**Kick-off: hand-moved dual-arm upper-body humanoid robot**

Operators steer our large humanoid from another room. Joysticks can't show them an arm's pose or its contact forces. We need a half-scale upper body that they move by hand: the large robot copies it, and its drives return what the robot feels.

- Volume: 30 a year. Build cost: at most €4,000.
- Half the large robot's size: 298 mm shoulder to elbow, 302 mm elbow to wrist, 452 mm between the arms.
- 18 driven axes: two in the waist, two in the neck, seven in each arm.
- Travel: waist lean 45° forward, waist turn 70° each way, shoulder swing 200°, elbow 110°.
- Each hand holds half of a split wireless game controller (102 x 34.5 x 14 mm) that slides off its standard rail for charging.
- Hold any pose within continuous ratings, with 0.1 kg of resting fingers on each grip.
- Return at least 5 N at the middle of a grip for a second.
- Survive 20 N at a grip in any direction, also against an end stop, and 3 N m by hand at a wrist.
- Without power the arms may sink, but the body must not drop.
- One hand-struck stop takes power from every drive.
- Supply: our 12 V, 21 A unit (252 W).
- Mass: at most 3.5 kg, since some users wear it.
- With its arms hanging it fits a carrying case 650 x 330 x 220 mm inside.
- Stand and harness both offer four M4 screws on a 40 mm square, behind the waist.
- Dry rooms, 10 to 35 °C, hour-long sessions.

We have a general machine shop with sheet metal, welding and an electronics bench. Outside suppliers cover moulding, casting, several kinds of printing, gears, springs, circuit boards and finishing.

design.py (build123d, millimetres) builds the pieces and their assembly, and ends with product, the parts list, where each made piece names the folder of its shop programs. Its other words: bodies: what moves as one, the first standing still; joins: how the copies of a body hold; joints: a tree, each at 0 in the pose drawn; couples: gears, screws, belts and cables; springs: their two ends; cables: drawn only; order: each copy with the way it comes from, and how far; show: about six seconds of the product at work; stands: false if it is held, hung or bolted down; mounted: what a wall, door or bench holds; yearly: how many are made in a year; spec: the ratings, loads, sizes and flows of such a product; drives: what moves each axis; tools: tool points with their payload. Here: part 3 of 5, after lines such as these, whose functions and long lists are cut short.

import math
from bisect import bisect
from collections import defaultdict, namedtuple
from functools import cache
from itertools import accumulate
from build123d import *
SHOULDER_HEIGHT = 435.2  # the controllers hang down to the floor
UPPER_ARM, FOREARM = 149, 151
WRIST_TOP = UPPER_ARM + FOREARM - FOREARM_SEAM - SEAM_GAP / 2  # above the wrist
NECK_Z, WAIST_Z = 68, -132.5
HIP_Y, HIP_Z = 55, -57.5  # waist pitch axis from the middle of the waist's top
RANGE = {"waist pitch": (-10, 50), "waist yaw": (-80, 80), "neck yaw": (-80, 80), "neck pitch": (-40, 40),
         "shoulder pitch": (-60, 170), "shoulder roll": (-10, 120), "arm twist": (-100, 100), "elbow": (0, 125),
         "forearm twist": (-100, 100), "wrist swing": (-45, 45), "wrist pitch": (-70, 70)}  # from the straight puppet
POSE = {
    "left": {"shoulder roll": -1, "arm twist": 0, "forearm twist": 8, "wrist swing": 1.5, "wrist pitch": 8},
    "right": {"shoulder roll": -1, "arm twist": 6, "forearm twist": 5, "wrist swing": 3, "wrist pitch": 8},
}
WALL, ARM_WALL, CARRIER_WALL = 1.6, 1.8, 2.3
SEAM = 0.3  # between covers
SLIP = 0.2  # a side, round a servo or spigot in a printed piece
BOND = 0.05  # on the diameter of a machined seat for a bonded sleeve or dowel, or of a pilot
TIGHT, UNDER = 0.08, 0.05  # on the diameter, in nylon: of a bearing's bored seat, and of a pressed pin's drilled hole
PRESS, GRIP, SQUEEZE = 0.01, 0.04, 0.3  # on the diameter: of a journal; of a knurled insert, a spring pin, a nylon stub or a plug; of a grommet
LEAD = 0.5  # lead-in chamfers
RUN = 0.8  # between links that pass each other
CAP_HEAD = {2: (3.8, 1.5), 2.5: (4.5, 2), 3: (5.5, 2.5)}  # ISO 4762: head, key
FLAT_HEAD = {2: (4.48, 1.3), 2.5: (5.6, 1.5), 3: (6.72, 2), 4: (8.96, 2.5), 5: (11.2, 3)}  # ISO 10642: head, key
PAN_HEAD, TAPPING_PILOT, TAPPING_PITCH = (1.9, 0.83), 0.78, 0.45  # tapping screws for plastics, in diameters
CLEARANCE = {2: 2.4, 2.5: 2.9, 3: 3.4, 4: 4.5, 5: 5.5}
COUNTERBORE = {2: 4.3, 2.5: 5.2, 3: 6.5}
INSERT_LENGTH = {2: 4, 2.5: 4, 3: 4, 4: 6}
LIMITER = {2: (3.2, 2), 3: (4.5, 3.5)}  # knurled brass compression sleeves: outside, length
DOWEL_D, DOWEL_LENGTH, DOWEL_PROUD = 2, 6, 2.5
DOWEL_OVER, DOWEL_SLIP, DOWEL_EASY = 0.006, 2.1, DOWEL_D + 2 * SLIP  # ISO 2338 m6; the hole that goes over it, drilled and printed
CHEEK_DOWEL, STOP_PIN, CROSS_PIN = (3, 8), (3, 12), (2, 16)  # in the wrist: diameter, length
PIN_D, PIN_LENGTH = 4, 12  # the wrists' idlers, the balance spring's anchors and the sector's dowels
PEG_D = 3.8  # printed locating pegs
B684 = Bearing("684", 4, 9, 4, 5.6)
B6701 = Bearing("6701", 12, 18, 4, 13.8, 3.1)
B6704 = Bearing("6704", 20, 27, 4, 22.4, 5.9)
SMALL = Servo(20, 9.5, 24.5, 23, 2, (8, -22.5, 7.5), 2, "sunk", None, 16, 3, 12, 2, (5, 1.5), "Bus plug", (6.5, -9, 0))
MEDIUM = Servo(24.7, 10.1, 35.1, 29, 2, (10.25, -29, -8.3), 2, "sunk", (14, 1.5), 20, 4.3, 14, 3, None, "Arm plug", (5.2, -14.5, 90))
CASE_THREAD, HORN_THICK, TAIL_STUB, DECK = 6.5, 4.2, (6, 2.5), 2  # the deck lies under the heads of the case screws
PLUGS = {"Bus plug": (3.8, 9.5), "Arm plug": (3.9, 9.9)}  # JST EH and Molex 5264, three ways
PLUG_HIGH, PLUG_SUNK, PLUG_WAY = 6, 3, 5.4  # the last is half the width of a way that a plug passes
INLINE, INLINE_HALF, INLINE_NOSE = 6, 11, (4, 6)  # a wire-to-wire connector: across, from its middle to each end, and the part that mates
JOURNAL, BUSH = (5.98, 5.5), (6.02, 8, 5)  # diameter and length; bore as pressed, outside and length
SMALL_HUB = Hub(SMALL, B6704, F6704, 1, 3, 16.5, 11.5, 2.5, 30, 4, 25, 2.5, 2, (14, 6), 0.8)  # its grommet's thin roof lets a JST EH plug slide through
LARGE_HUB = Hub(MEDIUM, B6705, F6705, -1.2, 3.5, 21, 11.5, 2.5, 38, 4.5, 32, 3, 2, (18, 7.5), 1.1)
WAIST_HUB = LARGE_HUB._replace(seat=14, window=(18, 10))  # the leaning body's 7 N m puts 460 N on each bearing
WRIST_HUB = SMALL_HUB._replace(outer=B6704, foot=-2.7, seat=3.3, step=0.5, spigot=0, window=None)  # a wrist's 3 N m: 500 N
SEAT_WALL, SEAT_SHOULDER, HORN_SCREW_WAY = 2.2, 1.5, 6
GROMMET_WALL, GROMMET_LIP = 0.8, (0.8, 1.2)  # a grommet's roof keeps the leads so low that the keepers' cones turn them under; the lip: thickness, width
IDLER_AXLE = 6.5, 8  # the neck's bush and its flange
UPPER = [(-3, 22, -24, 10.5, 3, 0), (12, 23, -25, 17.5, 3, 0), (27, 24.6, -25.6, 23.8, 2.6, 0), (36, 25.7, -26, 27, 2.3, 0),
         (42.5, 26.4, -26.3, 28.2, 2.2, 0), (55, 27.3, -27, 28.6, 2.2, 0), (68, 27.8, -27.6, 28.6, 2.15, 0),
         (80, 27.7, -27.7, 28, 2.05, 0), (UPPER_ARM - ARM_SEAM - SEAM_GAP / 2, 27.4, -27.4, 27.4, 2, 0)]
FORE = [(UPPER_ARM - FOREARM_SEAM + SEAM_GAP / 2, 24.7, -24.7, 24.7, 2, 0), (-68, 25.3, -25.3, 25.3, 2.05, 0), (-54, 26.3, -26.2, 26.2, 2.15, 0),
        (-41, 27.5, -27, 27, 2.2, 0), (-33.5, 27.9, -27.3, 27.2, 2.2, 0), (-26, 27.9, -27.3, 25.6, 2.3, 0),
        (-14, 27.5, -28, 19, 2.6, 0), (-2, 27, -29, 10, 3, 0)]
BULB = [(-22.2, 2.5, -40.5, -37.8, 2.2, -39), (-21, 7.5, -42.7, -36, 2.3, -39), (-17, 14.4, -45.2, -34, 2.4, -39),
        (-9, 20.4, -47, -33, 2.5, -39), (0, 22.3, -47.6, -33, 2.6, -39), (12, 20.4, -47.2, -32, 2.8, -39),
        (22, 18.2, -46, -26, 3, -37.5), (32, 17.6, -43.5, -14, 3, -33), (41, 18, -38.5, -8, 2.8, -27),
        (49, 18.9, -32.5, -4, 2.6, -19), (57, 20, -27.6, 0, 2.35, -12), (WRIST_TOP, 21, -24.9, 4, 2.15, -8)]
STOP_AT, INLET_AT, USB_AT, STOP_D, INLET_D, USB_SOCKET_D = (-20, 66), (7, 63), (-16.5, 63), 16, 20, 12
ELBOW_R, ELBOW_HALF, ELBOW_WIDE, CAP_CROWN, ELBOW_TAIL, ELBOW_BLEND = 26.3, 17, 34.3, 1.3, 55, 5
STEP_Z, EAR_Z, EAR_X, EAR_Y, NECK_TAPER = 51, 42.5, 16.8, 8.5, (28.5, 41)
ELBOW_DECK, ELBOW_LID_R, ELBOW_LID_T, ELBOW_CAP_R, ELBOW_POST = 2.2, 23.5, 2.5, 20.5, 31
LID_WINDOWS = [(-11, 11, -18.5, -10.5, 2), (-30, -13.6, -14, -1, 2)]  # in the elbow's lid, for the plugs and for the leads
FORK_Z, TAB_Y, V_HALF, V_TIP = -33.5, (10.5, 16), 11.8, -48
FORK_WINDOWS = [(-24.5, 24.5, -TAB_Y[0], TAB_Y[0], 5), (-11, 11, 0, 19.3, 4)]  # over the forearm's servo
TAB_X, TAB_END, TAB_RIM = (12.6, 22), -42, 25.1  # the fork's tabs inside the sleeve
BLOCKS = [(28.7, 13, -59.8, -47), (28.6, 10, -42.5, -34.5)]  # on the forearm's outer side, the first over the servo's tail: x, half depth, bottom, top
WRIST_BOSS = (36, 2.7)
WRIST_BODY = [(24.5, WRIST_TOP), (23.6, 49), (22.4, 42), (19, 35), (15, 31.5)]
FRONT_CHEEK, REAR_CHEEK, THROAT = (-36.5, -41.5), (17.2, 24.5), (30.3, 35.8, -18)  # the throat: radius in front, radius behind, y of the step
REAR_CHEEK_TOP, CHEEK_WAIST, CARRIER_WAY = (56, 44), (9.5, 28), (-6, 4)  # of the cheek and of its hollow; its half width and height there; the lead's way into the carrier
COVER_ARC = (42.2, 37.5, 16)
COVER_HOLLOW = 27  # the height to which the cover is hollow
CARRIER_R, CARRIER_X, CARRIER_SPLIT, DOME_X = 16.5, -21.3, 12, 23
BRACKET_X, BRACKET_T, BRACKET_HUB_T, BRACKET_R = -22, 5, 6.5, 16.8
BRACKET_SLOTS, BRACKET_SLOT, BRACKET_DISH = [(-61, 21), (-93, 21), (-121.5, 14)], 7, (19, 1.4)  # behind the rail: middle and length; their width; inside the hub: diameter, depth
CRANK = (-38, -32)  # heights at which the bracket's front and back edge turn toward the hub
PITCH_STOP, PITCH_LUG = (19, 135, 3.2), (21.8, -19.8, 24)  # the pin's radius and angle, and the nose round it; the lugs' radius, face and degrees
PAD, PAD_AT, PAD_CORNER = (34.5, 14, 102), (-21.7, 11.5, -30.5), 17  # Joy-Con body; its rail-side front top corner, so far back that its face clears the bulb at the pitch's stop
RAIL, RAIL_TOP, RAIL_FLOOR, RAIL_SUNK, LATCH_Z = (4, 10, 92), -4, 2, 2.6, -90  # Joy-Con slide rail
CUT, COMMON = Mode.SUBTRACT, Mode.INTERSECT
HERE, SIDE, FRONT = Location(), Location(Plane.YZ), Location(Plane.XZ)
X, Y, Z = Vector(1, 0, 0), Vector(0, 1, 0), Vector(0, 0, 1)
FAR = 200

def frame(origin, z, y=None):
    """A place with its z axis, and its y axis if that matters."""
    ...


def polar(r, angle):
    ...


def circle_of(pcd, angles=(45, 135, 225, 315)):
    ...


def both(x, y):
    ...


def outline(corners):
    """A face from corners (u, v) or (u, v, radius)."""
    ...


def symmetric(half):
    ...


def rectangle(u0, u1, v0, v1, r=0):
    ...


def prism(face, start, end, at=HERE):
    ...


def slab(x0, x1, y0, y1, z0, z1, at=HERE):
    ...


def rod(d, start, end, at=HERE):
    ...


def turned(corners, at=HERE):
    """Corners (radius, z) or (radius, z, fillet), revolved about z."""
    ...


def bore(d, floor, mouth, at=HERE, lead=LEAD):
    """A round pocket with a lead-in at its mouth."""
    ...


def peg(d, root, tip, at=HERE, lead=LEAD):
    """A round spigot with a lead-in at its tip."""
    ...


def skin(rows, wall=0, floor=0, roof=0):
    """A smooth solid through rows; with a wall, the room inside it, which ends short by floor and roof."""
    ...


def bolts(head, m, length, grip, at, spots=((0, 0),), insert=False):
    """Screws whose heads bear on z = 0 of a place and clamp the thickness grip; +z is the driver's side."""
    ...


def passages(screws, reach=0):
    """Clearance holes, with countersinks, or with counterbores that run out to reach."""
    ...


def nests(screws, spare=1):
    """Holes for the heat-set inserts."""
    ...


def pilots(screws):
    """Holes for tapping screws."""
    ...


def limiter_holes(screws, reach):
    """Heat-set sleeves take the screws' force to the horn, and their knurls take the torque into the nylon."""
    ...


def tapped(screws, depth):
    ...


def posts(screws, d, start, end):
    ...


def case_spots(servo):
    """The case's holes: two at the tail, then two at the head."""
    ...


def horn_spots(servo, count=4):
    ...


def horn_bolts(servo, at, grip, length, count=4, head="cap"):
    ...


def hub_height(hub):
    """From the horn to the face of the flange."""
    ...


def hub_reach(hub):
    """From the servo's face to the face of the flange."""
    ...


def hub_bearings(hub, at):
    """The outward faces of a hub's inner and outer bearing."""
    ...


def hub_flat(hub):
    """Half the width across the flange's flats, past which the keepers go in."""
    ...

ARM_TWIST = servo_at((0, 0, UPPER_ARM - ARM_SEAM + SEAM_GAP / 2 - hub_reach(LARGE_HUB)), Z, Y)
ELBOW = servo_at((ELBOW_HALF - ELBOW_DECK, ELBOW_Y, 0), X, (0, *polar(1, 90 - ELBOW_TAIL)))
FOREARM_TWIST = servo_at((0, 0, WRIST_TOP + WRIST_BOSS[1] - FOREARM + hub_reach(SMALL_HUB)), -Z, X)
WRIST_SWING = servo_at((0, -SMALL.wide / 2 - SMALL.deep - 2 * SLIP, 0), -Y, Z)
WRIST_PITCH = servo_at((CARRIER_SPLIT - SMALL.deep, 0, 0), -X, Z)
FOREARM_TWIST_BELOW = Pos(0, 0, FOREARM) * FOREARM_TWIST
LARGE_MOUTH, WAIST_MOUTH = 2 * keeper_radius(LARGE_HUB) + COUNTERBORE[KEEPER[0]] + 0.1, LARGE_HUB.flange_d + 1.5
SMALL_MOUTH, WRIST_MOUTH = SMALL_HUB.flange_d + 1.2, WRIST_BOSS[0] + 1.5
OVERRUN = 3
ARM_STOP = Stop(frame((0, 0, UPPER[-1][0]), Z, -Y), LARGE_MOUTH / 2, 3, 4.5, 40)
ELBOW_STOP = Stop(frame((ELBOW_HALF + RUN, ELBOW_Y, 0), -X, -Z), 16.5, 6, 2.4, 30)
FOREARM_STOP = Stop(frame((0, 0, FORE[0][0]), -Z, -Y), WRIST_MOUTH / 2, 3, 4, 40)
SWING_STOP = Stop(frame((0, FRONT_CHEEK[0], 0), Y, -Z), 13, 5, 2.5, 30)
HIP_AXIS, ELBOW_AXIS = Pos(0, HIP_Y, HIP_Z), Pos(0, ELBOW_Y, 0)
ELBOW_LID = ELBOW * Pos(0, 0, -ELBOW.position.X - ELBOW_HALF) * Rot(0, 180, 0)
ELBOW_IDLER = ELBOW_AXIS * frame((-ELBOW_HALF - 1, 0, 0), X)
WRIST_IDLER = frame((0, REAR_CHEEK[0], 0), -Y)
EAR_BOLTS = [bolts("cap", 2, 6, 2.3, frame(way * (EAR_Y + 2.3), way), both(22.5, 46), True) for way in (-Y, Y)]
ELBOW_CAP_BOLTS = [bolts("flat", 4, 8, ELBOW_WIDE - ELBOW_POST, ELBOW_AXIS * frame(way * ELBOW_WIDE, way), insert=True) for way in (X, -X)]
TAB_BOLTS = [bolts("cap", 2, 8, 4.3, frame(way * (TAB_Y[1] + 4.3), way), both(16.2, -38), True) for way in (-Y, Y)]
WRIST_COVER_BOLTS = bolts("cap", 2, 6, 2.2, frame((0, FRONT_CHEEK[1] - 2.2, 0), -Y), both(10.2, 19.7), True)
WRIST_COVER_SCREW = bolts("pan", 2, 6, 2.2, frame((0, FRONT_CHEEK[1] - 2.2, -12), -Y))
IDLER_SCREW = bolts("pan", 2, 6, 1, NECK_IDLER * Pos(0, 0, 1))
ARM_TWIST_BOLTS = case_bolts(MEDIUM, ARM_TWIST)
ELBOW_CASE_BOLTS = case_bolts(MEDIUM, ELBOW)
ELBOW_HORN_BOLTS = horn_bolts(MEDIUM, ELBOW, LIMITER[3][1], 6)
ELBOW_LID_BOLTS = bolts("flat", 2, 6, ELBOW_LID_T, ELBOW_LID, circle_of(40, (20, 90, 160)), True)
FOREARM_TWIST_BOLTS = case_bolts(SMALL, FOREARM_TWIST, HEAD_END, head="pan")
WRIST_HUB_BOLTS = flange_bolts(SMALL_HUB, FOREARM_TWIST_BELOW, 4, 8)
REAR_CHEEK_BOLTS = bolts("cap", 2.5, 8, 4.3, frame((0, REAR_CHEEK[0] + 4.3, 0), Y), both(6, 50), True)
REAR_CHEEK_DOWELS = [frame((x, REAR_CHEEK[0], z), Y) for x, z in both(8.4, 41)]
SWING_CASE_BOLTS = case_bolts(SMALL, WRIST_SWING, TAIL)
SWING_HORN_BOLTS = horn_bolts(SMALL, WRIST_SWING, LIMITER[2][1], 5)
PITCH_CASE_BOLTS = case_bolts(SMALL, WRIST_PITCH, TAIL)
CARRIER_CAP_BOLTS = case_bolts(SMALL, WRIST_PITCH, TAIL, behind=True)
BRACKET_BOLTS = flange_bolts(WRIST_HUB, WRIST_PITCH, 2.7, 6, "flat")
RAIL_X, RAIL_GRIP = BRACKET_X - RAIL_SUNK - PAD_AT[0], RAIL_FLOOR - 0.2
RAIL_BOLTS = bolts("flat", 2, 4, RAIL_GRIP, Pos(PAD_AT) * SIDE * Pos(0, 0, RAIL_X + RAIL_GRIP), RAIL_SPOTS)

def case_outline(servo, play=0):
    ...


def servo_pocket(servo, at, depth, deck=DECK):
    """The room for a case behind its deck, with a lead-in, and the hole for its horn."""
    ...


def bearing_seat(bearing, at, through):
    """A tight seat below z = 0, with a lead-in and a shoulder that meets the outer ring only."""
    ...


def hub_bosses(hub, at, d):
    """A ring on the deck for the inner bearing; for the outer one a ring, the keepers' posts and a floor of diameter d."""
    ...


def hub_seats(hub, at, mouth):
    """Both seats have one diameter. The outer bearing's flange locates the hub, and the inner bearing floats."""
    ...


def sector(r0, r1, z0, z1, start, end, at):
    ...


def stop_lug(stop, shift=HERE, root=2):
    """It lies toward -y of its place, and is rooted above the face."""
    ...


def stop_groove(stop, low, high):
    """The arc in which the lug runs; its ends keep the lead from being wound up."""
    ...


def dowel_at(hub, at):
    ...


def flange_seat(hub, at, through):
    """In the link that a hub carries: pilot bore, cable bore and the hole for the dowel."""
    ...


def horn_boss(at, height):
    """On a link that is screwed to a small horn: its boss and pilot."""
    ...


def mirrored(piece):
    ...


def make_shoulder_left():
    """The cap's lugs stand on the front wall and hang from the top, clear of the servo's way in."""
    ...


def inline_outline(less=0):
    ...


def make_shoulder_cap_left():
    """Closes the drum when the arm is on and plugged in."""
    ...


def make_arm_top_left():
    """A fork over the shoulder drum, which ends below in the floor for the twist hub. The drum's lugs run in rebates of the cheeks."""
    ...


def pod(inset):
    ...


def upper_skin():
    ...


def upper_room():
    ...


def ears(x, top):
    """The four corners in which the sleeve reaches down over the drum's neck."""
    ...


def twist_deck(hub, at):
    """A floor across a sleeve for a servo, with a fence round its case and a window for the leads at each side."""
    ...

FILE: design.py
def make_arm_sleeve():
    with BuildPart() as room:
        add(upper_room())
        add([*ears(EAR_X, STEP_Z + 2), twist_deck(LARGE_HUB, ARM_TWIST), *hub_bosses(LARGE_HUB, ARM_TWIST, 60)], mode=CUT)
    with BuildPart() as part:
        add(upper_skin())
        add(slab(-FAR, FAR, -FAR, FAR, -FAR, STEP_Z + SEAM).cut(*ears(EAR_X + SEAM, FAR)), mode=CUT)
        add(room.part, mode=CUT)
        add(servo_pocket(MEDIUM, ARM_TWIST, ARM_TWIST.position.Z - STEP_Z - SEAM) + hub_seats(LARGE_HUB, ARM_TWIST, LARGE_MOUTH), mode=CUT)
        add(stop_groove(ARM_STOP, *RANGE["arm twist"]), mode=CUT)
        add(passages(ARM_TWIST_BOLTS, 30) + passages(EAR_BOLTS[0], 15) + passages(EAR_BOLTS[1], 15), mode=CUT)
    return part.part


def elbow_lid_outline(play):
    with BuildSketch() as sketch:
        Circle(ELBOW_LID_R + play)
        add(case_outline(MEDIUM, 2 * SLIP + play))
    return sketch.face()


def make_elbow_drum():
    """The drum between the cheeks, and its neck up to the sleeve."""
    def taper(inside, outside):
        (low, high), wide = NECK_TAPER, 27.5 - ELBOW_HALF
        return prism(outline([(inside, -40), (outside, -40), (outside, low), (outside + wide, high + 1), (outside + wide, STEP_Z + 9),
                              (inside - wide, STEP_Z + 9), (inside - wide, high + 1), (inside, low)]), -FAR, FAR, FRONT)

    deck = ELBOW.position.X
    with BuildPart() as room:
        add(upper_room())
        add(taper(WALL - ELBOW_HALF, deck), mode=COMMON)
        add([rod(2 * (ELBOW_R - ARM_WALL), WALL - ELBOW_HALF, deck, ELBOW_AXIS * SIDE), prism(case_outline(MEDIUM, 2 * SLIP), 0, -2 * ELBOW_HALF, ELBOW)])
        add([slab(s * 19, s * FAR, -EAR_Y, EAR_Y, 0, FAR) for s in (1, -1)], mode=CUT)
        add([*posts(ELBOW_LID_BOLTS, 11, -ELBOW_LID_T, -8.5), prism(case_outline(MEDIUM, 2), 1, -3, ELBOW)], mode=CUT)
    edge = outline([(ELBOW_R - 1.4, ELBOW_HALF + 1), (ELBOW_R + 1, ELBOW_HALF + 1), (ELBOW_R + 1, ELBOW_HALF - 1.4)]).moved(Rot(0, 0, 130) * FRONT)
    with BuildPart() as part:
        add([skin(UPPER), rod(2 * ELBOW_R, -40, 40, ELBOW_AXIS * SIDE)])
        fillet(part.edges().filter_by(lambda e: abs(e.center().X) < 1 and e.center().Y < 0 < e.center().Z < ELBOW_R), ELBOW_BLEND)  # where the neck's front meets the drum
        add(pod(0))
        add(taper(-ELBOW_HALF, ELBOW_HALF), mode=COMMON)
        add([slab(-FAR, FAR, -FAR, FAR, STEP_Z, FAR), *ears(EAR_X, FAR)], mode=CUT)
        lead_in = Solid.revolve(edge, 220, Axis.Z).moved(ELBOW_AXIS * SIDE)
        add([lead_in, lead_in.mirror(Plane.YZ)], mode=CUT)
        add(stop_lug(ELBOW_STOP))
        add(prism(case_outline(MEDIUM, 3 * SLIP + ARM_WALL), 0, -2 * ELBOW_HALF, ELBOW_LID))
        add(room.part, mode=CUT)
        add([prism(elbow_lid_outline(SLIP), 8, -ELBOW_LID_T, ELBOW_LID), prism(case_outline(MEDIUM, SLIP), 0, -MEDIUM.deep - 2, ARM_TWIST)], mode=CUT)
        add(servo_pocket(MEDIUM, ELBOW, 3, ELBOW_DECK + 1), mode=CUT)
        add(passages(ELBOW_CASE_BOLTS, 3) + nests(ELBOW_LID_BOLTS) + nests(EAR_BOLTS[0]) + nests(EAR_BOLTS[1]), mode=CUT)
    return part.part


def make_elbow_lid():
    """Closes the drum's side."""
    collar, (rib, high) = ELBOW_LID.position.X - ELBOW_IDLER.position.X, MEDIUM.rib
    with BuildPart() as part:
        extrude(elbow_lid_outline(0), -ELBOW_LID_T)
        chamfer(part.faces().sort_by(Axis.Z)[0].edges(), LEAD)
        add([rod(B6701.inner_ring - 0.2, 0, collar), peg(B6701.bore + GRIP, 0, collar + B6701.width, lead=0.4)])
        add([prism(rectangle(*window), -5, 5) for window in LID_WINDOWS] + [rod(TAIL_STUB[0] + 1, -5, 0.6)], mode=CUT)
        add(slab(-rib / 2 - SLIP, rib / 2 + SLIP, LID_WINDOWS[0][2] + 1, -FAR, -5, high - 0.1 - ELBOW_LID_T), mode=CUT)
        add([hole.moved(ELBOW_LID.inverse()) for hole in passages(ELBOW_LID_BOLTS)], mode=CUT)
    return part.part


@cache
def fore_skin():
    return skin(FORE)


@cache
def fore_room():
    return skin(FORE, WALL, ARM_WALL, ARM_WALL)


def v_zone(play, back):
    """The V in which the fork reaches down into the sleeve's front."""
    with BuildSketch() as sketch:
        with BuildLine():
            Bezier((-V_HALF - play, FORK_Z + 0.5), (-4, V_TIP - 4.9 - play), (4, V_TIP - 4.9 - play), (V_HALF + play, FORK_Z + 0.5))
            Line((V_HALF + play, FORK_Z + 0.5), (-V_HALF - play, FORK_Z + 0.5))
        make_face()
    return prism(sketch.face(), -back, 30, FRONT)


@cache
def fork_blank():
    """Both cheeks in one, with the bridge under the drum."""
    axis, inner = ELBOW_AXIS * SIDE, ELBOW_HALF + RUN
    rim, floor, ledge = ELBOW_WIDE - CAP_CROWN, inner + ARM_WALL, ELBOW_CAP_R - 1.5
    cheek = turned([(0, inner), (ELBOW_R - 0.4, inner), (ELBOW_R, inner + 0.4), (ELBOW_R - 1.4, rim, 3.5), (0, rim)])
    hollow = turned([(0, floor), (ELBOW_R - 2.4, floor), (ELBOW_R - 3.4, rim - 4), (ledge, rim - 3.5), (ledge, ELBOW_POST),
                     (ELBOW_CAP_R + SLIP, ELBOW_POST), (ELBOW_CAP_R + SLIP, rim + 1), (0, rim + 1)])
    facet = prism(outline([(-20, -20), (-24.7, FORK_Z, 30), (-26.2, V_TIP - 2), (-40, V_TIP - 2), (-40, -20)]), -inner, inner, SIDE)
    sides = [ELBOW_AXIS * frame((0, 0, 0), way) for way in (X, -X)]
    with BuildPart() as room:
        add(fore_room())
        add(rod(2 * (ELBOW_R + RUN + ARM_WALL), -floor, floor, axis), mode=CUT)
        add([slab(-FAR, FAR, -FAR, -19.5, -FAR, FAR), slab(-FAR, FAR, -FAR, FAR, -FAR, FORK_Z + 2.4)], mode=CUT)
        add([prism(rectangle(*window), FORK_Z - 1, FORK_Z + 3) for window in FORK_WINDOWS])
    with BuildPart() as tabs:
        add([slab(s * TAB_X[0], s * TAB_X[1], t * TAB_Y[0], t * TAB_Y[1], TAB_END, FORK_Z + 1) for s in (1, -1) for t in (1, -1)])
        add(peg(2 * TAB_RIM, FORK_Z + 2, TAB_END), mode=COMMON)
    with BuildPart() as part:
        add(fore_skin())
        split(bisect_by=Plane.XY.offset(FORK_Z))
        add([cheek.moved(at) for at in sides])
        add(rod(2 * (ELBOW_R + RUN), -inner, inner, axis), mode=CUT)
        add(room.part, mode=CUT)
        add([hollow.moved(at) for at in sides], mode=CUT)
        add([v_zone(-SEAM, -22) & slab(-FAR, FAR, -26.5, 0, -FAR, FORK_Z + 0.3), *tabs.part.solids()])
        add(facet, mode=CUT)
        add(nests(TAB_BOLTS[0], 2) + nests(TAB_BOLTS[1], 2), mode=CUT)  # right through the tabs
    return part.part


FORK_DOWEL = frame((DOWEL_PROUD - DOWEL_LENGTH, 22.3, FORK_Z + 5), X)


def fork_half(side):
    ends, middle = (-0.5, DOWEL_LENGTH + 0.5), -FORK_DOWEL.position.X
    with BuildPart() as part:
        add(fork_blank())
        add(rod(5.5, -2, 8, FORK_DOWEL))
        add([slab(-side * FAR, side * SEAM / 2, -FAR, FAR, -FAR, FAR), bore(DOWEL_D + SLIP if side > 0 else DOWEL_EASY, ends[side > 0], middle + side * SEAM / 2, FORK_DOWEL, 0.3)], mode=CUT)
    return part.part


def make_drive_cheek():
    axis, inner, horn = ELBOW_AXIS * SIDE, ELBOW_HALF + RUN, ELBOW.position.X + MEDIUM.horn_h
    with BuildPart() as part:
        add(fork_half(1))
        add([rod(MEDIUM.horn_d + 5, inner, horn + ELBOW_HORN_BOLTS.grip, axis), rod(10, horn, ELBOW_POST, axis)])
        add([bore(MEDIUM.horn_d + SLIP, horn, inner, axis, 0.3), stop_groove(ELBOW_STOP, -RANGE["elbow"][1], -RANGE["elbow"][0])], mode=CUT)
        add(limiter_holes(ELBOW_HORN_BOLTS, 15) + nests(ELBOW_CAP_BOLTS[0]), mode=CUT)
    return part.part


def make_idler_cheek():
    """Open toward the drum, so that the leads can loop in it round the idler bearing's boss."""
    out, face, wall = ELBOW_AXIS * frame((0, 0, 0), -X), -ELBOW_IDLER.position.X, ELBOW_POST - ARM_WALL
    with BuildPart() as part:
        add(fork_half(-1))
        add(rod(2 * (ELBOW_R - 2.6), ELBOW_HALF, face + 3, out), mode=CUT)
        add([rod(2 * ELBOW_CAP_R - 2, wall, ELBOW_POST, out), rod(B6701.outside + 2 * ARM_WALL, face, wall, out)])
        add(bearing_seat(B6701, ELBOW_IDLER, wall - face - B6701.width), mode=CUT)
        add(rod(9, ELBOW_POST - 7.5, wall, out))
        add(nests(ELBOW_CAP_BOLTS[1], 2), mode=CUT)
    return part.part


def make_elbow_cap():
    """z = 0 lies on the cheek's post."""
    high = ELBOW_WIDE - ELBOW_POST
    with BuildPart() as part:
        with BuildSketch(Plane.XZ):
            with BuildLine():
                ThreePointArc((5, high), (13, high - 0.4), (ELBOW_CAP_R, high - CAP_CROWN))
                Polyline((ELBOW_CAP_R, high - CAP_CROWN), (ELBOW_CAP_R, 0.3), (ELBOW_CAP_R - 0.3, 0), (ELBOW_CAP_R - 2.5, 0), (ELBOW_CAP_R - 3.5, 0.7),
                         (7, 1.2), (5, 0), (0, 0), (0, high), (5, high))
            make_face()
        revolve(axis=Axis.Z)
        add(passages(bolts("flat", 4, 8, high, Pos(0, 0, high))), mode=CUT)
    return part.part


# ================================================================ Forearm and wrist

@cache
def make_forearm_sleeve_left():
    pads = [slab(s * (TAB_X[0] - SEAM), s * FAR, t * TAB_Y[1], t * FAR, TAB_END - 1, 0) for s in (1, -1) for t in (1, -1)]
    blocks = [prism(rectangle(14, reach, -half, half, 4), bottom, top) for reach, half, bottom, top in BLOCKS]
    with BuildPart() as room:
        add(fore_room())
        add([*pads, twist_deck(SMALL_HUB, FOREARM_TWIST), *hub_bosses(SMALL_HUB, FOREARM_TWIST, 60)], mode=CUT)
    with BuildPart() as part:
        add(fore_skin())
        split(bisect_by=Plane.XY.offset(FORK_Z - SEAM), keep=Keep.BOTTOM)
        add(blocks)
        add([room.part, v_zone(0, -21)], mode=CUT)
        add(servo_pocket(SMALL, FOREARM_TWIST, SMALL.deep + 3) + hub_seats(SMALL_HUB, FOREARM_TWIST, WRIST_MOUTH), mode=CUT)
        add(stop_groove(FOREARM_STOP, *RANGE["forearm twist"]), mode=CUT)
        add(passages(FOREARM_TWIST_BOLTS, 18) + passages(TAB_BOLTS[0], 10) + passages(TAB_BOLTS[1], 10), mode=CUT)
    return part.part


@cache
def bulb_skin():
    return skin(BULB)


def wrist_cover_zone(play):
    """Ahead of the cheek, and below the arc of the seam."""
    top, side, half = COVER_ARC
    r = (half ** 2 + (top - side) ** 2) / (2 * (top - side))
    with BuildSketch() as front:
        with Locations((0, top - r)):
            Circle(r + play)
        add(rectangle(-r - 5, r + 5, -40, top - r))
    profile = outline([(FRONT_CHEEK[1], -40), (FRONT_CHEEK[1], 29), (-34, 44), (-60, 44), (-60, -40)])
    return prism(front.face(), 0, FAR, FRONT) & prism(profile, -FAR, FAR, SIDE)


def make_lower_forearm():
    """Round at the twist joint; its front runs down into the cheek on the wrist swing horn."""
    (boss_d, boss_h), (front, rear, step), reach = WRIST_BOSS, THROAT, CHEEK_DOWEL[1] / 2 + 0.5
    floor = WRIST_TOP + boss_h - WRIST_HUB_BOLTS.grip
    with BuildPart() as room:
        add([turned([(0, 35), (16.6, 35), (20.5, 42), (21.7, 49), (22.5, WRIST_TOP - 2.2), (0, WRIST_TOP - 2.2)]), skin(BULB[4:], 2.2, 0, 3)])
        add([rod(2 * (front + 2.2), 0, FAR, FRONT), rod(2 * (rear + ARM_WALL), ARM_WALL - step, -FAR, FRONT), wrist_cover_zone(SEAM + 2.2).moved(Pos(0, 2.5, 0))], mode=CUT)
        add([slab(-FAR, FAR, REAR_CHEEK[0] - 2.2, FAR, 0, REAR_CHEEK_TOP[0] + 2.2), *posts(REAR_CHEEK_BOLTS, 7, 0, -10.5), *(rod(7, 0, -6, at) for at in REAR_CHEEK_DOWELS)], mode=CUT)
        add([prism(rectangle(-13, 13, -13, 11, 4), 20, floor), slab(-PLUG_WAY, PLUG_WAY, 0, 30, 20, REAR_CHEEK_TOP[1])])
    with BuildPart() as part:
        with BuildSketch(Plane.XZ):
            with BuildLine():
                Spline(*WRIST_BODY)
                Polyline(WRIST_BODY[-1], (0, WRIST_BODY[-1][1]), (0, WRIST_TOP + boss_h), (boss_d / 2 - LEAD, WRIST_TOP + boss_h),
                         (boss_d / 2, WRIST_TOP + boss_h - LEAD), (boss_d / 2, WRIST_TOP), WRIST_BODY[0])
            make_face()
        revolve(axis=Axis.Z)
        add(bulb_skin())
        add([rod(2 * front, -FRONT_CHEEK[0], 0, FRONT), rod(2 * rear, -step, -FAR, FRONT)], mode=CUT)
        add([slab(-FAR, FAR, REAR_CHEEK[0], FAR, 0, REAR_CHEEK_TOP[0] + SEAM), wrist_cover_zone(SEAM)], mode=CUT)
        add(room.part, mode=CUT)
        add([*horn_boss(WRIST_SWING, 1), stop_lug(FOREARM_STOP, Pos(0, 0, FOREARM))])
        for turn in (0, 180):  # it fits either arm
            add(flange_seat(SMALL_HUB, FOREARM_TWIST_BELOW * Rot(0, 0, turn), 6), mode=CUT)
        add([stop_groove(SWING_STOP, *RANGE["wrist swing"]), *passages(WRIST_HUB_BOLTS, 4), *limiter_holes(SWING_HORN_BOLTS, 5)], mode=CUT)
        add([bore(CHEEK_DOWEL[0] + BOND, -reach, 0, at, 0.3) for at in REAR_CHEEK_DOWELS] + pilots(WRIST_COVER_SCREW), mode=CUT)
        add([*nests(REAR_CHEEK_BOLTS), *posts(WRIST_COVER_BOLTS, 3, 0, -10), bore(PEG_D + 2 * SLIP, -FRONT_CHEEK[1] - 2, -FRONT_CHEEK[1], FRONT, 0.3)], mode=CUT)
    return part.part


def make_wrist_cover():
    with BuildPart() as room:
        add(skin(BULB[2:], WALL))
        split(bisect_by=Plane.XY.offset(COVER_HOLLOW), keep=Keep.BOTTOM)
        add([rod(PEG_D + 3, 0, FAR, FRONT), *(post for screws in (WRIST_COVER_BOLTS, WRIST_COVER_SCREW) for post in posts(screws, 7, -5, 10))], mode=CUT)
    with BuildPart() as part:
        add(bulb_skin())
        add(wrist_cover_zone(0), mode=COMMON)
        add(room.part, mode=CUT)
        add(peg(PEG_D, -FRONT_CHEEK[1] + 1, -FRONT_CHEEK[1] - 1.6, FRONT, 0.3))
        add([*passages(WRIST_COVER_BOLTS, 8), *passages(WRIST_COVER_SCREW, 8)], mode=CUT)
    return part.part


def make_rear_cheek():
    """Holds the wrist's idler bearing, and hides the lead's loop. Two dowels take its side load."""
    def shape(inset, top):
        with BuildSketch() as sketch:
            Circle(CARRIER_R - inset)
            add(outline(symmetric([(CHEEK_WAIST[0] - inset, 0), (CHEEK_WAIST[0] - inset, CHEEK_WAIST[1], 20), (12 - inset, 37, 10), (11.5 - inset, top, 4)])))
            fillet(sketch.vertices().filter_by(lambda v: abs(math.hypot(v.X, v.Y) + inset - CARRIER_R) < 0.01 and v.Y > 1), 4 + inset)
        return sketch.face()

    inner, outer = REAR_CHEEK
    with BuildPart() as part:
        extrude(shape(0, REAR_CHEEK_TOP[0]).moved(FRONT * Pos(0, 0, -inner)), outer - inner, dir=Y)
        fillet(part.faces().sort_by(Axis.Y)[-1].edges(), 2.5)
        add(prism(shape(WALL, REAR_CHEEK_TOP[1]), -inner, 2.5 - outer, FRONT), mode=CUT)
        add([rod(B684.outside + 4, 0, 2 + inner - outer, WRIST_IDLER), *(rod(6, 0, outer - inner - 2, at) for at in REAR_CHEEK_DOWELS)])
        add([bore(CHEEK_DOWEL[0] - UNDER, CHEEK_DOWEL[1] / 2, 0, at, 0.3) for at in REAR_CHEEK_DOWELS], mode=CUT)
        add(bearing_seat(B684, WRIST_IDLER, 1.7) + passages(REAR_CHEEK_BOLTS, 5), mode=CUT)
    return part.part


def carrier_outline():
    """Across x: a block round both servos, with the drum of the pitch joint."""
    with BuildSketch() as sketch:
        add(rectangle(WRIST_SWING.position.Y - CARRIER_WALL, SMALL.wide / 2 + CARRIER_WALL, -SMALL.head - CARRIER_WALL, SMALL.tail + CARRIER_WALL, 2))
        add(pod_outline(0))
    return sketch.face()


def pod_outline(inset):
    with BuildSketch() as sketch:
        with Locations((-3, 0)):
            SlotCenterToCenter(6, 2 * (CARRIER_R - inset))
    return sketch.face()


def carrier_sweep():
    """Across y: the corners that pass under the forearm's throat are round."""
    return prism(rectangle(WRIST_PITCH.position.X - CARRIER_WALL, CARRIER_SPLIT + CARRIER_WALL, -30, SMALL.tail + CARRIER_WALL, 2.5), -FAR, FAR, FRONT)


WRIST_PIVOT = frame((0, SMALL.wide / 2 + 2 * SLIP, 0), Y)
WRIST_CROSS_PIN = frame((hub_bearings(WRIST_HUB, WRIST_PITCH)[0].position.X - CROSS_PIN[0] / 2, -CROSS_PIN[1] / 2, -B6704.outside / 2), Y)  # between the outer rings
WRIST_STOP_PIN = frame((BRACKET_X - BRACKET_T, *polar(*PITCH_STOP[:2])), X)

def pitch_lugs():
    """The bracket's pin ends its way in a round seat of each"""
    (r, angle, _), (outer, face, wide), travel = PITCH_STOP, PITCH_LUG, RANGE["wrist pitch"][1] + OVERRUN
    ends = [angle - travel, angle + travel]
    lugs = [sector(CARRIER_R - 1, outer, face, WRIST_PITCH.position.X - 1, *arc, SIDE) for arc in ((ends[0] - wide, ends[0] - 2), (ends[1] + 2, ends[1] + wide))]
    return [lug - rod(STOP_PIN[0], -FAR, 0, SIDE * Pos(polar(r, end))) - slab(-FAR, FAR, REAR_CHEEK[0] - RUN, FAR, -FAR, FAR) for lug, end in zip(lugs, ends)]


@cache
def make_carrier_left():
    """Holds the wrist's two servos crosswise; both slide in from the outer side."""
    half = SMALL.wide / 2 + SLIP
    with BuildPart() as part:
        add(prism(carrier_outline(), -FAR, CARRIER_SPLIT, SIDE))
        add(carrier_sweep(), mode=COMMON)
        add([peg(2 * CARRIER_R - 0.2, 0, CARRIER_X, SIDE), stop_lug(SWING_STOP), *pitch_lugs()])
        add(servo_pocket(SMALL, WRIST_PITCH, SMALL.deep), mode=CUT)
        add(prism(pod_outline(WALL), WRIST_PITCH.position.X + DECK, FAR, SIDE) & slab(-FAR, FAR, -FAR, FAR, -FAR, -SMALL.head - CARRIER_WALL), mode=CUT)  # hollow under the servo
        add(prism(rectangle(-half, 30, -SMALL.head - SLIP, SMALL.tail + SLIP, SMALL.corner), -WRIST_SWING.position.Y, 0, FRONT), mode=CUT)
        add(prism(rectangle(-SMALL.horn_d / 2 - LEAD, 40, -SMALL.horn_d / 2 - LEAD, SMALL.horn_d / 2 + LEAD, SMALL.horn_d / 2), 30, 40, FRONT), mode=CUT)
        add([bore(B6704.outside - TIGHT, WRIST_PITCH.position.X, CARRIER_X, SIDE, 0.4), rod(CROSS_PIN[0] - GRIP, -10, 30, WRIST_CROSS_PIN)], mode=CUT)
        add([bore(PIN_D + 0.1, -1, CARRIER_R - WRIST_PIVOT.position.Y, WRIST_PIVOT), slab(7, 20, 0, 20, *CARRIER_WAY), *passages(SWING_CASE_BOLTS, 1), *passages(PITCH_CASE_BOLTS, 1)], mode=CUT)
    return part.part


@cache
def make_carrier_cap_left():
    """Its dome covers the plugs."""
    def dome(inset, start):
        rows = [(start, 0), (15, 0.2), (18.5, 1.6), (21, 5.5), (22.4, 10), (DOME_X, 15)]
        return Solid.make_loft([pod_outline(min(off + inset, 15.5)).outer_wire().moved(SIDE * Pos(0, 0, x - inset * off / 15)) for x, off in rows])

    with BuildPart() as part:
        add(prism(carrier_outline(), CARRIER_SPLIT, FAR, SIDE))
        add(carrier_sweep(), mode=COMMON)
        add(dome(0.2, CARRIER_SPLIT + 1))
        add(dome(1.9, CARRIER_SPLIT - 1), mode=CUT)
        add([slab(0, 14.5, 0, 20, *CARRIER_WAY), *passages(CARRIER_CAP_BOLTS, 1)], mode=CUT)
    return part.part


def bracket_outline():
    """Across x: cranked back, so that the controller passes the wrist's bulb; a nose carries the pitch's stop pin."""
    front, back, tip = PAD_AT[1], PAD_AT[1] + PAD[1], PAD_AT[2] - PAD[2] + 1.5
    r, angle, nose = PITCH_STOP
    with BuildSketch() as sketch:
        Circle(BRACKET_R)
        add(outline([(-11, -9), (front, CRANK[0], 15), (front, tip, 5), (back, tip, 5), (back, CRANK[1], 12), (0, -8)]))
        add(outline([(0, -nose - 6), (r + nose, -nose + 0.6, nose - 1), (r + nose, nose - 0.6, nose - 1), (0, nose + 6)]).moved(Rot(0, 0, angle)))
        fillet(sketch.vertices().filter_by(lambda v: abs(math.hypot(v.X, v.Y) - BRACKET_R) < 0.01 and abs(v.Y) > 0.01), 5.5)
    return sketch.face()


def rail_groove(inset=0):
    """Open at the tip."""
    half, middle, top = (RAIL[1] + 0.1) / 2 - inset, PAD_AT[1] + PAD[1] / 2, PAD_AT[2] + RAIL_TOP + 3.5 - inset
    return rectangle(middle - half, middle + half, PAD_AT[2] - PAD[2] - 6 + inset, top, max(3.5 - inset, 0))


BRACKET_RECESS = WRIST_HUB.flange_d + BOND, BRACKET_X - WRIST_PITCH.position.X + hub_reach(WRIST_HUB)


@cache
def make_grip_bracket_left():
    with BuildPart() as part:
        extrude(bracket_outline().moved(SIDE * Pos(0, 0, BRACKET_X)), BRACKET_T, dir=-X)
        add(peg(2 * BRACKET_R, BRACKET_X, BRACKET_X - BRACKET_HUB_T, SIDE, 1))
        add([bore(BRACKET_RECESS[0], BRACKET_X - BRACKET_RECESS[1], BRACKET_X, SIDE, 0.3), rod(DOWEL_SLIP, 0, 10, dowel_at(WRIST_HUB, WRIST_PITCH))], mode=CUT)
        add([prism(rail_groove(), BRACKET_X - RAIL_SUNK, 0, SIDE), rod(STOP_PIN[0] + BOND, -5, 10, WRIST_STOP_PIN)], mode=CUT)
        add([*passages(BRACKET_BOLTS), *tapped(RAIL_BOLTS, BRACKET_T), rod(BRACKET_DISH[0], 0, BRACKET_X - BRACKET_RECESS[1] - BRACKET_DISH[1], SIDE)], mode=CUT)
        with BuildSketch(Plane.YZ):
            for z, length in BRACKET_SLOTS:
                with Locations((PAD_AT[1] + PAD[1] / 2, z)):
                    SlotOverall(length, BRACKET_SLOT, rotation=90)
        extrude(amount=-FAR, mode=CUT)
    return part.part


def make_shoulder_right():
    return mirrored(make_shoulder_left())


def make_shoulder_cap_right():
    return mirrored(make_shoulder_cap_left())


def make_arm_top_right():
    return mirrored(make_arm_top_left())


def make_forearm_sleeve_right():
    return mirrored(make_forearm_sleeve_left())


def make_carrier_right():
    return mirrored(make_carrier_left())


def make_carrier_cap_right():
    return mirrored(make_carrier_cap_left())


def make_grip_bracket_right():
    return mirrored(make_grip_bracket_left())


# ================================================================ Turned hubs and their grommets

def hub_profile(hub):
    """The outside, radius and z, from the horn to the spigot."""
    foot, r, rim = hub.servo.horn_d / 2, (hub.outer.bore + PRESS) / 2, hub.flange_d / 2
    step, shoulder, face, spigot = hub.outer.inner_ring / 2 - 0.1, hub.seat + hub.outer.width, hub_height(hub), hub.outer.bore / 2 - 0.02
    start = []
    if hub.foot > 0:
        pilot = hub.servo.pilot[0] / 2 - 0.02
        start = [(pilot - 0.3, -1), (pilot, -0.7), (pilot, 0), (foot, 0), (foot, hub.foot)]
    end = [(spigot, face), (spigot, face + hub.spigot - LEAD), (spigot - LEAD, face + hub.spigot)] if hub.spigot else []
    return [*start, (r - 0.3, hub.foot), (r, hub.foot + 0.3), (r, shoulder), (step, shoulder), (step, shoulder + hub.step),
            (rim - 0.3, shoulder + hub.step), (rim, shoulder + hub.step + 0.3), (rim, face - 0.3), (rim - 0.3, face), *end]


def hub_bolts(hub, at):
    return horn_bolts(hub.servo, at, hub.floor, 6, head="flat" if hub.servo.horn_m > 2 else "cap")


def hub_piece(hub):
    """A cup on the horn, the journal for both bearings, and a flange for the next link; the window passes a plug beside the other leads."""
    profile, r, face = hub_profile(hub), hub.bore / 2, hub_height(hub)
    top = profile[-1][1]
    with BuildPart() as part:
        with BuildSketch(Plane.XZ):
            Polygon((0, profile[0][1]), *profile, (r + 0.3, top), (r, top - 0.3), (r, hub.floor), (0, hub.floor), align=None)
        revolve(axis=Axis.Z)
        if hub.foot < 0:  # a skirt over the horn's rim, and a way to the horn's own screw
            add([bore(hub.servo.horn_d + BOND, 0, hub.foot, lead=0.3), rod(HORN_SCREW_WAY, 0, hub.floor)], mode=CUT)
        add(passages(hub_bolts(hub, Pos(0, 0, -hub.servo.horn_h))), mode=CUT)
        add([rod(hub.m, face, face - hub.flange_t, Pos(spot)) for spot in circle_of(hub.pcd)], mode=CUT)
        add(rod(DOWEL_D + BOND, face, face - hub.flange_t, Pos(0, -hub.pcd / 2)), mode=CUT)
        if hub.window:
            add([slab(s * hub_flat(hub), s * FAR, -FAR, FAR, -FAR, FAR) for s in (1, -1)], mode=CUT)
            with BuildSketch(Plane.XZ):
                with Locations((0, window_height(hub))):
                    SlotOverall(*hub.window)
            extrude(amount=-hub.flange_d, mode=CUT)
    return part.part


def window_height(hub):
    return hub.seat - 0.3 - hub.window[1] / 2


def make_small_hub():
    return hub_piece(SMALL_HUB)


def make_large_hub():
    return hub_piece(LARGE_HUB)


def make_waist_hub():
    return hub_piece(WAIST_HUB)


def make_wrist_hub():
    return hub_piece(WRIST_HUB)


def make_hub_grommet(hub):
    """Lines a hub's window. It is curved like the wall and ends flush with the bore, clear of the horn's screws; its lip lies on the journal."""
    (length, width), (thick, lip), r = hub.window, GROMMET_LIP, (hub.outer.bore + PRESS) / 2
    across = Plane.XZ.shift_origin((0, 0, window_height(hub)))
    with BuildPart() as part:
        with BuildSketch(across):
            SlotOverall(length - SLIP, width - SLIP)
        extrude(amount=-hub.flange_d)
        add(prism(rectangle(-length / 2 - lip, length / 2 + lip, 0.5 - width / 2, width / 2 - 0.5, width / 3), 0, -hub.flange_d, Location(across)) - rod(2 * r, -FAR, FAR))
        add(sector(hub.bore / 2, r + thick, 0, FAR, 0, 180, HERE), mode=COMMON)
        with BuildSketch(across):
            with Locations((0, (GROMMET_WALL - hub.roof) / 2)):
                SlotOverall(length - SLIP - 2 * GROMMET_WALL, width - SLIP - GROMMET_WALL - hub.roof)
        extrude(amount=-hub.flange_d, mode=CUT)
    return part.part


# ================================================================ Bought parts

def plug_outline(plug, less=0):
    wide, long = PLUGS[plug][0] - less, PLUGS[plug][1]
    return outline(symmetric([(wide / 2, -long / 2), (wide / 2, long / 2 - 1), (0.8, long / 2 - 1), (0.8, long / 2)]))


def socket_at(servo, side):
    """The end of a plug from which its lead comes, which it does along +z."""
    x, y, turn = servo.socket
    return Pos(side * x, y, PLUG_SUNK - servo.deep) * Rot(0, 180, 0) * Rot(0, 0, side * turn)


def make_plug(plug):
    with BuildPart() as part:
        extrude(plug_outline(plug), PLUG_HIGH, dir=-Z)
    return part.part


def case_threads(servo):
    """From and to which z the holes in both faces take their screws."""
    return [(0, -CASE_THREAD), (-servo.deep, CASE_THREAD - servo.deep)]


@cache
def make_servo_case(servo):
    sunk, hole = HORN_THICK - servo.horn_h, servo.case_m * (TAPPING_PILOT if servo.screw == "sunk" else 1)
    with BuildPart() as part:
        extrude(case_outline(servo), servo.deep, dir=-Z)
        if servo.rib:
            half, high = servo.rib[0] / 2, servo.rib[1]
            add([prism(rectangle(-half, half, -servo.tail, 0, 1), 0, high), prism(rectangle(-half, half, -servo.tail, -19, 1), -servo.deep, -servo.deep - high)])
            add(rod(TAIL_STUB[0], -servo.deep, -servo.deep - TAIL_STUB[1]))
        add([rod(servo.horn_d + 0.2, servo.horn_h, -sunk - 0.3), rod(6.06, 0, -10)], mode=CUT)
        add([rod(hole, *ends, Pos(spot)) for spot in case_spots(servo) for ends in case_threads(servo)], mode=CUT)
        for side in (1, -1):
            well = slab(-2.6, 2.6, -5.5, 5.5, -1, 10) if servo.rib else slab(side * 2.6, -side * 10, -5.5, 5.5, -1, 10)
            add([prism(plug_outline(servo.plug, GRIP), 0, -PLUG_HIGH, socket_at(servo, side)), well.moved(socket_at(servo, side))], mode=CUT)
        add([prism(case_outline(servo, 1), z, z - 0.4) - prism(case_outline(servo, -0.3), 0, -FAR) for z in (-0.27 * servo.deep, -0.55 * servo.deep)], mode=CUT)
        if servo == SMALL:
            add(rod(hole, -servo.deep, CASE_THREAD - servo.deep), mode=CUT)  # for the idler set's screw
    return part.part


@cache
def make_servo_horn(servo):
    with BuildPart() as part:
        add([peg(servo.horn_d, servo.horn_h - HORN_THICK, servo.horn_h, lead=0.3), rod(6, 1, -10)])
        if servo.pilot:
            add(bore(servo.pilot[0], servo.horn_h - servo.pilot[1], servo.horn_h, lead=0.3), mode=CUT)
        add([rod(servo.horn_m, servo.horn_h, servo.horn_h - HORN_THICK, Pos(spot)) for spot in horn_spots(servo)], mode=CUT)
    return part.part


def make_idler_axle():
    """Of the small servo's idler set: a flanged bush, which a tapping screw holds to the case's back."""
    (d, flange), floor = IDLER_AXLE, IDLER_SCREW.grip
    with BuildPart() as part:
        add(turned([(CLEARANCE[2] / 2, 0), (d / 2, 0), (d / 2, 2), (flange / 2, 2), (flange / 2, SMALL.horn_h - 0.3),
                    (COUNTERBORE[2] / 2, SMALL.horn_h - 0.3), (COUNTERBORE[2] / 2, floor), (CLEARANCE[2] / 2, floor)]))
    return part.part


def make_idler_disc():
    """It turns on that bush, and has the horn's holes."""
    (d, flange), r = IDLER_AXLE, SMALL.horn_d / 2
    with BuildPart() as part:
        add(turned([((d + BOND) / 2, 0.1), (r, 0.1), (r, SMALL.horn_h - 0.3), (r - 0.3, SMALL.horn_h), (flange / 2 + 0.1, SMALL.horn_h), (flange / 2 + 0.1, 1.9), ((d + BOND) / 2, 1.9)]))
        add([rod(SMALL.horn_m, 0, SMALL.horn_h, Pos(spot)) for spot in horn_spots(SMALL)], mode=CUT)
    return part.part


def make_inner_ring(bearing):
    with BuildPart() as part:
        add(rod(bearing.inner_ring, 0, bearing.width))
        Hole(bearing.bore / 2)
        chamfer(part.edges().filter_by(GeomType.CIRCLE).sort_by(SortBy.RADIUS)[:2], 0.2)
    return part.part


def make_outer_ring(bearing):
    """With its balls and shields."""
    shield, race, r, w = bearing.inner_ring / 2 + 0.05, bearing.outside / 2 - 0.9, bearing.outside / 2, bearing.width
    with BuildPart() as part:
        add(turned([(shield, 0.3), (race, 0.3), (race, 0), (r - 0.15, 0), (r, 0.15), (r, w - 0.15), (r - 0.15, w), (race, w), (race, w - 0.3), (shield, w - 0.3)]))
        if bearing.flange:
            add(sector(race, bearing.flange[0] / 2, w - bearing.flange[1], w, 0, 360, HERE))
    return part.part


def make_screw(head, m, length):
    d, key = (PAN_HEAD[0] * m, 0.6 * m) if head == "pan" else (CAP_HEAD if head == "cap" else FLAT_HEAD)[m]
    top = {"cap": m, "pan": PAN_HEAD[1] * m}.get(head, 0)
    shape = {"cap": [(m / 2, 0), (d / 2, 0), (d / 2, 0.9 * m), (d / 2 - 0.1 * m, m)],
             "pan": [(m / 2, 0), (d / 2, 0), (d / 2, 0.58 * top), (0.35 * d, top)]}.get(head, [(m / 2, (m - d) / 2), (d / 2, 0)])
    tip = [(0.1 * m, -length), (m / 2, 0.8 * m - length)] if head == "pan" else [(0.4 * m, -length), (m / 2, 0.1 * m - length)]
    with BuildPart() as part:
        add(turned([(0, -length), *tip, *shape, (0, top)]))
        with BuildSketch(Plane.XY.offset(top)):
            RegularPolygon(key / 2, 6, major_radius=False)
        extrude(amount=-0.5 * m, mode=CUT)
    return part.part


def bush(outside, m, length):
    with BuildPart() as part:
        with BuildSketch():
            Circle(outside / 2)
            Circle(m / 2, mode=CUT)
        extrude(amount=length)
    return part.part


def make_insert(m):
    return bush(m + 1, m, -INSERT_LENGTH[m])


def make_limiter(m):
    return bush(LIMITER[m][0], m + 0.2, -LIMITER[m][1])


def make_spring_pin():
    """Its slot is left out"""
    return bush(CROSS_PIN[0], CROSS_PIN[0] - 0.8, CROSS_PIN[1])


def make_bush():
    return bush(BUSH[1] + 2 * PRESS, BUSH[0], BUSH[2])


def make_inline(socket):
    """One half of a wire-to-wire connector; z = 0 is where both meet. Its latch and contacts are left out"""
    nose, long = INLINE_NOSE
    with BuildPart() as part:
        extrude(inline_outline(), INLINE_HALF if socket else -INLINE_HALF)
        extrude(outline([(-nose / 2, -nose / 2), (nose / 2, -nose / 2), (nose / 2, 0), (0, nose / 2), (-nose / 2, nose / 2)]), long, mode=CUT if socket else Mode.ADD)
    return part.part


def make_grommet(length, width, deep):
    with BuildPart() as part:
        with BuildSketch():
            SlotOverall(length + SQUEEZE, width + SQUEEZE)
            SlotOverall(length - 2 * GROMMET_WALL, width - 2 * GROMMET_WALL, mode=CUT)
        extrude(amount=deep)
    return part.part


def make_ring_nut(m):
    return bush(m + 4, m, -3)


def make_dowel(d, length):
    with BuildPart() as part:
        add(turned([(0, 0), (0.4 * d, 0), ((d + DOWEL_OVER) / 2, 0.1 * d), ((d + DOWEL_OVER) / 2, length - 0.1 * d), (0.4 * d, length), (0, length)]))
    return part.part


def make_stop_button():
    with BuildPart() as part:
        add(turned([(0, -26), (7.5, -26), (7.5, -10), (STOP_D / 2, -10), (STOP_D / 2, 0), (10, 0), (10, 3), (5, 3), (5, 7), (12, 7), (12, 14, 5), (0, 14)]))
    return part.part


def make_panel_socket(usb):
    r, deep = (USB_SOCKET_D / 2, 15) if usb else (INLET_D / 2, 18)
    with BuildPart() as part:
        add(turned([(0, -deep), (r - 1, -deep), (r - 1, -9), (r, -9), (r, 0), (r + 1.5, 0), (r + 1.5, 1.5), (0, 1.5)]))
        with BuildSketch(Plane.XY.offset(1.5)):
            if usb:
                SlotOverall(8.4, 2.6)
            else:
                Circle(r - 2.5)
                with Locations(*both(3.5, 0)):
                    Circle(1.5, mode=CUT)
                with Locations((0, r - 2.5)):
                    Rectangle(2, 2, mode=CUT)
        extrude(amount=-8, mode=CUT)
    return part.part


SLIDE_HEAD, SLIDE_NECK, SLIDE_END = (7.8, 1), 5.2, RAIL_TOP - 2  # the Joy-Con's T slide


def slide_section(play):
    """Across z: the T that runs in the rail."""
    floor, mid = RAIL_X + RAIL_FLOOR + 0.1 - play, PAD[1] / 2
    half = [(floor, SLIDE_HEAD[0] / 2 + play), (floor + SLIDE_HEAD[1] + 2 * play, SLIDE_HEAD[0] / 2 + play), (floor + SLIDE_HEAD[1] + 2 * play, SLIDE_NECK / 2 + play), (2, SLIDE_NECK / 2 + play)]
    return outline([*((x, mid - y) for x, y in half), *((x, mid + y) for x, y in reversed(half))])


def make_rail():
    with BuildPart() as part:
        add(prism(rectangle((PAD[1] - RAIL[1]) / 2, (PAD[1] + RAIL[1]) / 2, RAIL_TOP - RAIL[2], RAIL_TOP, 1), RAIL_X, RAIL_X + RAIL[0], SIDE))
        add([prism(slide_section(0.1), SLIDE_END, -FAR), slab(RAIL_X + 1, 0, PAD[1] / 2 - 2, PAD[1] / 2 + 2, LATCH_Z, LATCH_Z + 3.2)], mode=CUT)
        add([hole.moved(Pos(PAD_AT).inverse()) for hole in passages(RAIL_BOLTS, 0.1)], mode=CUT)
    return part.part


# On the controller's face: x from the rail and z from the top
KEY_X, KEY_ROWS, KEY_PITCH, KEY_D, STICK_D = 16.8, (-49.2, -78), 8, 8, 17
HOME_KEY, HOME_RING, SIGN_KEY = (10.7, -28.8), (2.6, 3.6), (5.6, -93.8)


def pad_outline(by=0):
    return outline([(0, 0), (0, -PAD[2] - by), (PAD[0] + by, -PAD[2] - by, PAD_CORNER + by), (PAD[0] + by, 0, PAD_CORNER)])


@cache
def keys(left):
    """Stick, buttons and shoulder key on their mat, drawn for the left side; the controller hangs with its top down."""
    cluster, stick = KEY_ROWS if left else KEY_ROWS[::-1]
    with BuildPart() as part:
        add(slab(3, 29, 2, 3, -22, -98))
        add([turned([(0, -2.5), (KEY_D / 2, -2.5), (KEY_D / 2, 1.2, 0.8), (0, 1.2)], FRONT * Pos(KEY_X + u, cluster + v)) for u, v in circle_of(2 * KEY_PITCH, (0, 90, 180, 270))])
        add(turned([(0, -2.5), (STICK_D / 2, -2.5), (STICK_D / 2, 0.2), (2.5, 2), (2.5, 4.5), (7.8, 5), (7.8, 8, 1.3), (5.8, 8), (5.5, 7.7), (0, 8.3)], FRONT * Pos(KEY_X, stick)))
        with BuildSketch(Plane.XZ.offset(-2.5)):
            with Locations(HOME_KEY):
                RectangleRounded(6.6, 6.6, 0.6) if left else Circle(HOME_RING[1])
            with Locations(SIGN_KEY):
                Rectangle(6, 2)
                if not left:
                    Rectangle(2, 6)
        extrude(amount=3.2)
        if not left:
            add(sector(HOME_RING[0], HOME_RING[1] + 0.1, 0.1, 2, 0, 360, FRONT * Pos(HOME_KEY)), mode=CUT)  # the light ring round the key lies lower
        add(prism(pad_outline(0.7), -2.6, -8, FRONT) & slab(8, FAR, 0, FAR, -FAR, -90))
    return part.part


def pad(left):
    with BuildPart() as part:
        extrude(pad_outline().moved(FRONT), PAD[1], dir=Y)
        fillet([e for e in part.edges().filter_by(Axis.Y, reverse=True) if e.center().X > 1], 2.5)
        add(prism(outline([(PAD[1] - 3, -78), (PAD[1] + 6, -92, 4), (PAD[1] + 6, -99, 2), (PAD[1] - 3, -99)]), 6, 24, SIDE))  # trigger
        add(slab(-1, RAIL_X + RAIL[0] + 0.2, (PAD[1] - RAIL[1]) / 2 - 0.2, (PAD[1] + RAIL[1]) / 2 + 0.2, 1, RAIL_TOP - RAIL[2] - 0.5), mode=CUT)
        add(prism(slide_section(0), SLIDE_END, RAIL_TOP - RAIL[2]))
        floor = RAIL_X + RAIL_FLOOR
        add(slab(floor + SLIDE_HEAD[1] + 0.1, 2.5, 2, PAD[1] - 2, LATCH_Z + 16, RAIL_TOP - RAIL[2] - 1), mode=CUT)  # frees the latch's tongue
        add(prism(outline([(floor + 0.3, LATCH_Z + 0.05), (floor - 0.5, LATCH_Z + 0.05), (floor - 0.5, LATCH_Z + 1), (floor + 0.3, LATCH_Z + 3)]), -PAD[1] / 2 - 1.8, 1.8 - PAD[1] / 2, FRONT))
        add(keys(left), mode=CUT)
    return part.part


def make_controller_left():
    return pad(True)


def make_controller_right():
    return mirrored(pad(False))


def make_keys_left():
    return keys(True)


def make_keys_right():
    return mirrored(keys(False))


# ================================================================ Axes

pose = {"base": Pos(0, 0, SHOULDER_HEIGHT)}
places, bodies, joins, joints, drives, couples, bought = defaultdict(list), defaultdict(list), [], [], [], [], {}
SCREWS = {"cap": ("Cap screw M", "ISO4762 M"), "flat": ("Countersunk screw M", "ISO10642 M"), "pan": ("Tapping screw ", "TAPPING "),
          "sunk": ("Countersunk tapping screw ", "countersunk tapping screw for plastics ")}


def thread(d, pitch, start, end, male=False):
    return {"male": male, "d": d, "pitch": pitch, "from": list(start), "to": list(end)}


def xyz(v, digits=3):
    return [round(c, digits) + 0.0 for c in v]


def hinge(joint, on, moves, point, axis, hand=None):
    """An axis of the straight puppet, turned to the angle at which it stands."""
    link, (low, high) = Link(on), RANGE[joint]
    name, angle = (f"{hand} {joint}", POSE[hand].get(joint, 0)) if hand else (joint, 0)
    joints.append({"name": name, "type": "hinge", "on": on, "moves": moves, "at": xyz(link.point(point)), "axis": xyz(link.way(axis), 6), "range": [low - angle, high - angle]})
    pose[moves] = pose[on] * Pos(point) * Location((0, 0, 0), tuple(axis), angle) * Pos(-Vector(point))


class Link:
    """A body as it stands, seen from an origin of the straight puppet; a side of -1 mirrors what is placed on it."""

    def __init__(self, body, origin=(0, 0, 0), side=1):
        self.body, self.origin, self.at, self.side = body, origin, pose[body] * Pos(origin), side

    def mirror(self, v):
        x, y, z = v
        return Vector(self.side * x, y, z)

    def point(self, v):
        return (self.at * Pos(self.mirror(v))).position

    def way(self, v):
        return self.point(v) - self.at.position

    def fit(self, piece, at=HERE):
        """Places a copy, and gives its name."""
        plane = Plane(at)
        places[piece].append(self.at * frame(self.mirror(plane.origin), self.mirror(plane.z_dir), self.mirror(plane.y_dir)))
        bodies[self.body].append(copy := f"{piece}-{len(places[piece])}")
        return copy

    def put(self, copies, way, travel):
        return [{"put": [copies] if isinstance(copies, str) else copies, "from": xyz(self.way(way).normalized(), 6), "travel": travel}]

    def bring(self, name, steps, *moves):
        """Builds a group aside, and brings it in by the moves that would take it out."""
        way = self.put(f"@{name}", moves[0], round(moves[0].length)) if len(moves) == 1 else [{"put": [f"@{name}"], "path": [xyz(self.way(m), 4) for m in moves]}]
        return [{"group": name, "steps": steps}, *way]

    def screw(self, *groups, travel=40):
        steps = []
        for screws in groups:
            name, standard = (f"{words}{screws.m:g}x{screws.length}" for words in SCREWS[screws.head])
            bought[name] = {"bought": standard, "finish": "blackened steel" if screws.head == "pan" else "stainless steel"}
            if screws.head == "sunk":
                cut = thread(screws.m, -TAPPING_PITCH * screws.m, (0, 0, (screws.m - FLAT_HEAD[screws.m][0]) / 2), (0, 0, -screws.length), True)
                bought[name].update(material="stainless steel 304", threads=[cut])
            steps += self.put([self.fit(name, seat) for seat in screws.seats], outward(screws.seats[0]), travel)
        return steps

    def set_inserts(self, host, *groups, travel=30):
        steps = []
        for screws in groups:
            name = f"Insert M{screws.m:g}"
            bought[name] = {"bought": f"INSERT M{screws.m:g}x{INSERT_LENGTH[screws.m]}"}
            copies = [self.fit(name, seat * Pos(0, 0, -screws.grip)) for seat in screws.seats]
            joins.extend([copy, host, "press"] for copy in copies)
            steps += self.put(copies, outward(screws.seats[0]), travel)
        return steps

    def set_limiters(self, host, screws):
        copies = [self.fit(f"Compression sleeve M{screws.m}", seat) for seat in screws.seats]
        joins.extend([copy, host, "press"] for copy in copies)  # melted in, like the inserts
        return self.put(copies, outward(screws.seats[0]), 20)

    def press(self, piece, at, host, way, how="press", travel=20):
        joins.append([copy := self.fit(piece, at), host, how])
        return self.put(copy, way, travel)


def outward(at):
    return Plane(at).z_dir


def first(*copies):
    return [{"put": list(copies)}]


def last(piece):
    return f"{piece}-{len(places[piece])}"


hinge("waist pitch", "base", "waist", (0, HIP_Y, WAIST_Z + HIP_Z), X)
hinge("waist yaw", "waist", "chest", (0, 0, WAIST_Z), Z)  # with hanging arms the host limits it to 50 degrees; 15 degrees of shoulder pitch take them past the hip
hinge("neck yaw", "chest", "neck", (0, 0, NECK_Z), Z)
hinge("neck pitch", "neck", "head", (0, 0, NECK_Z), X)
SIDES = {"left": 1, "right": -1}
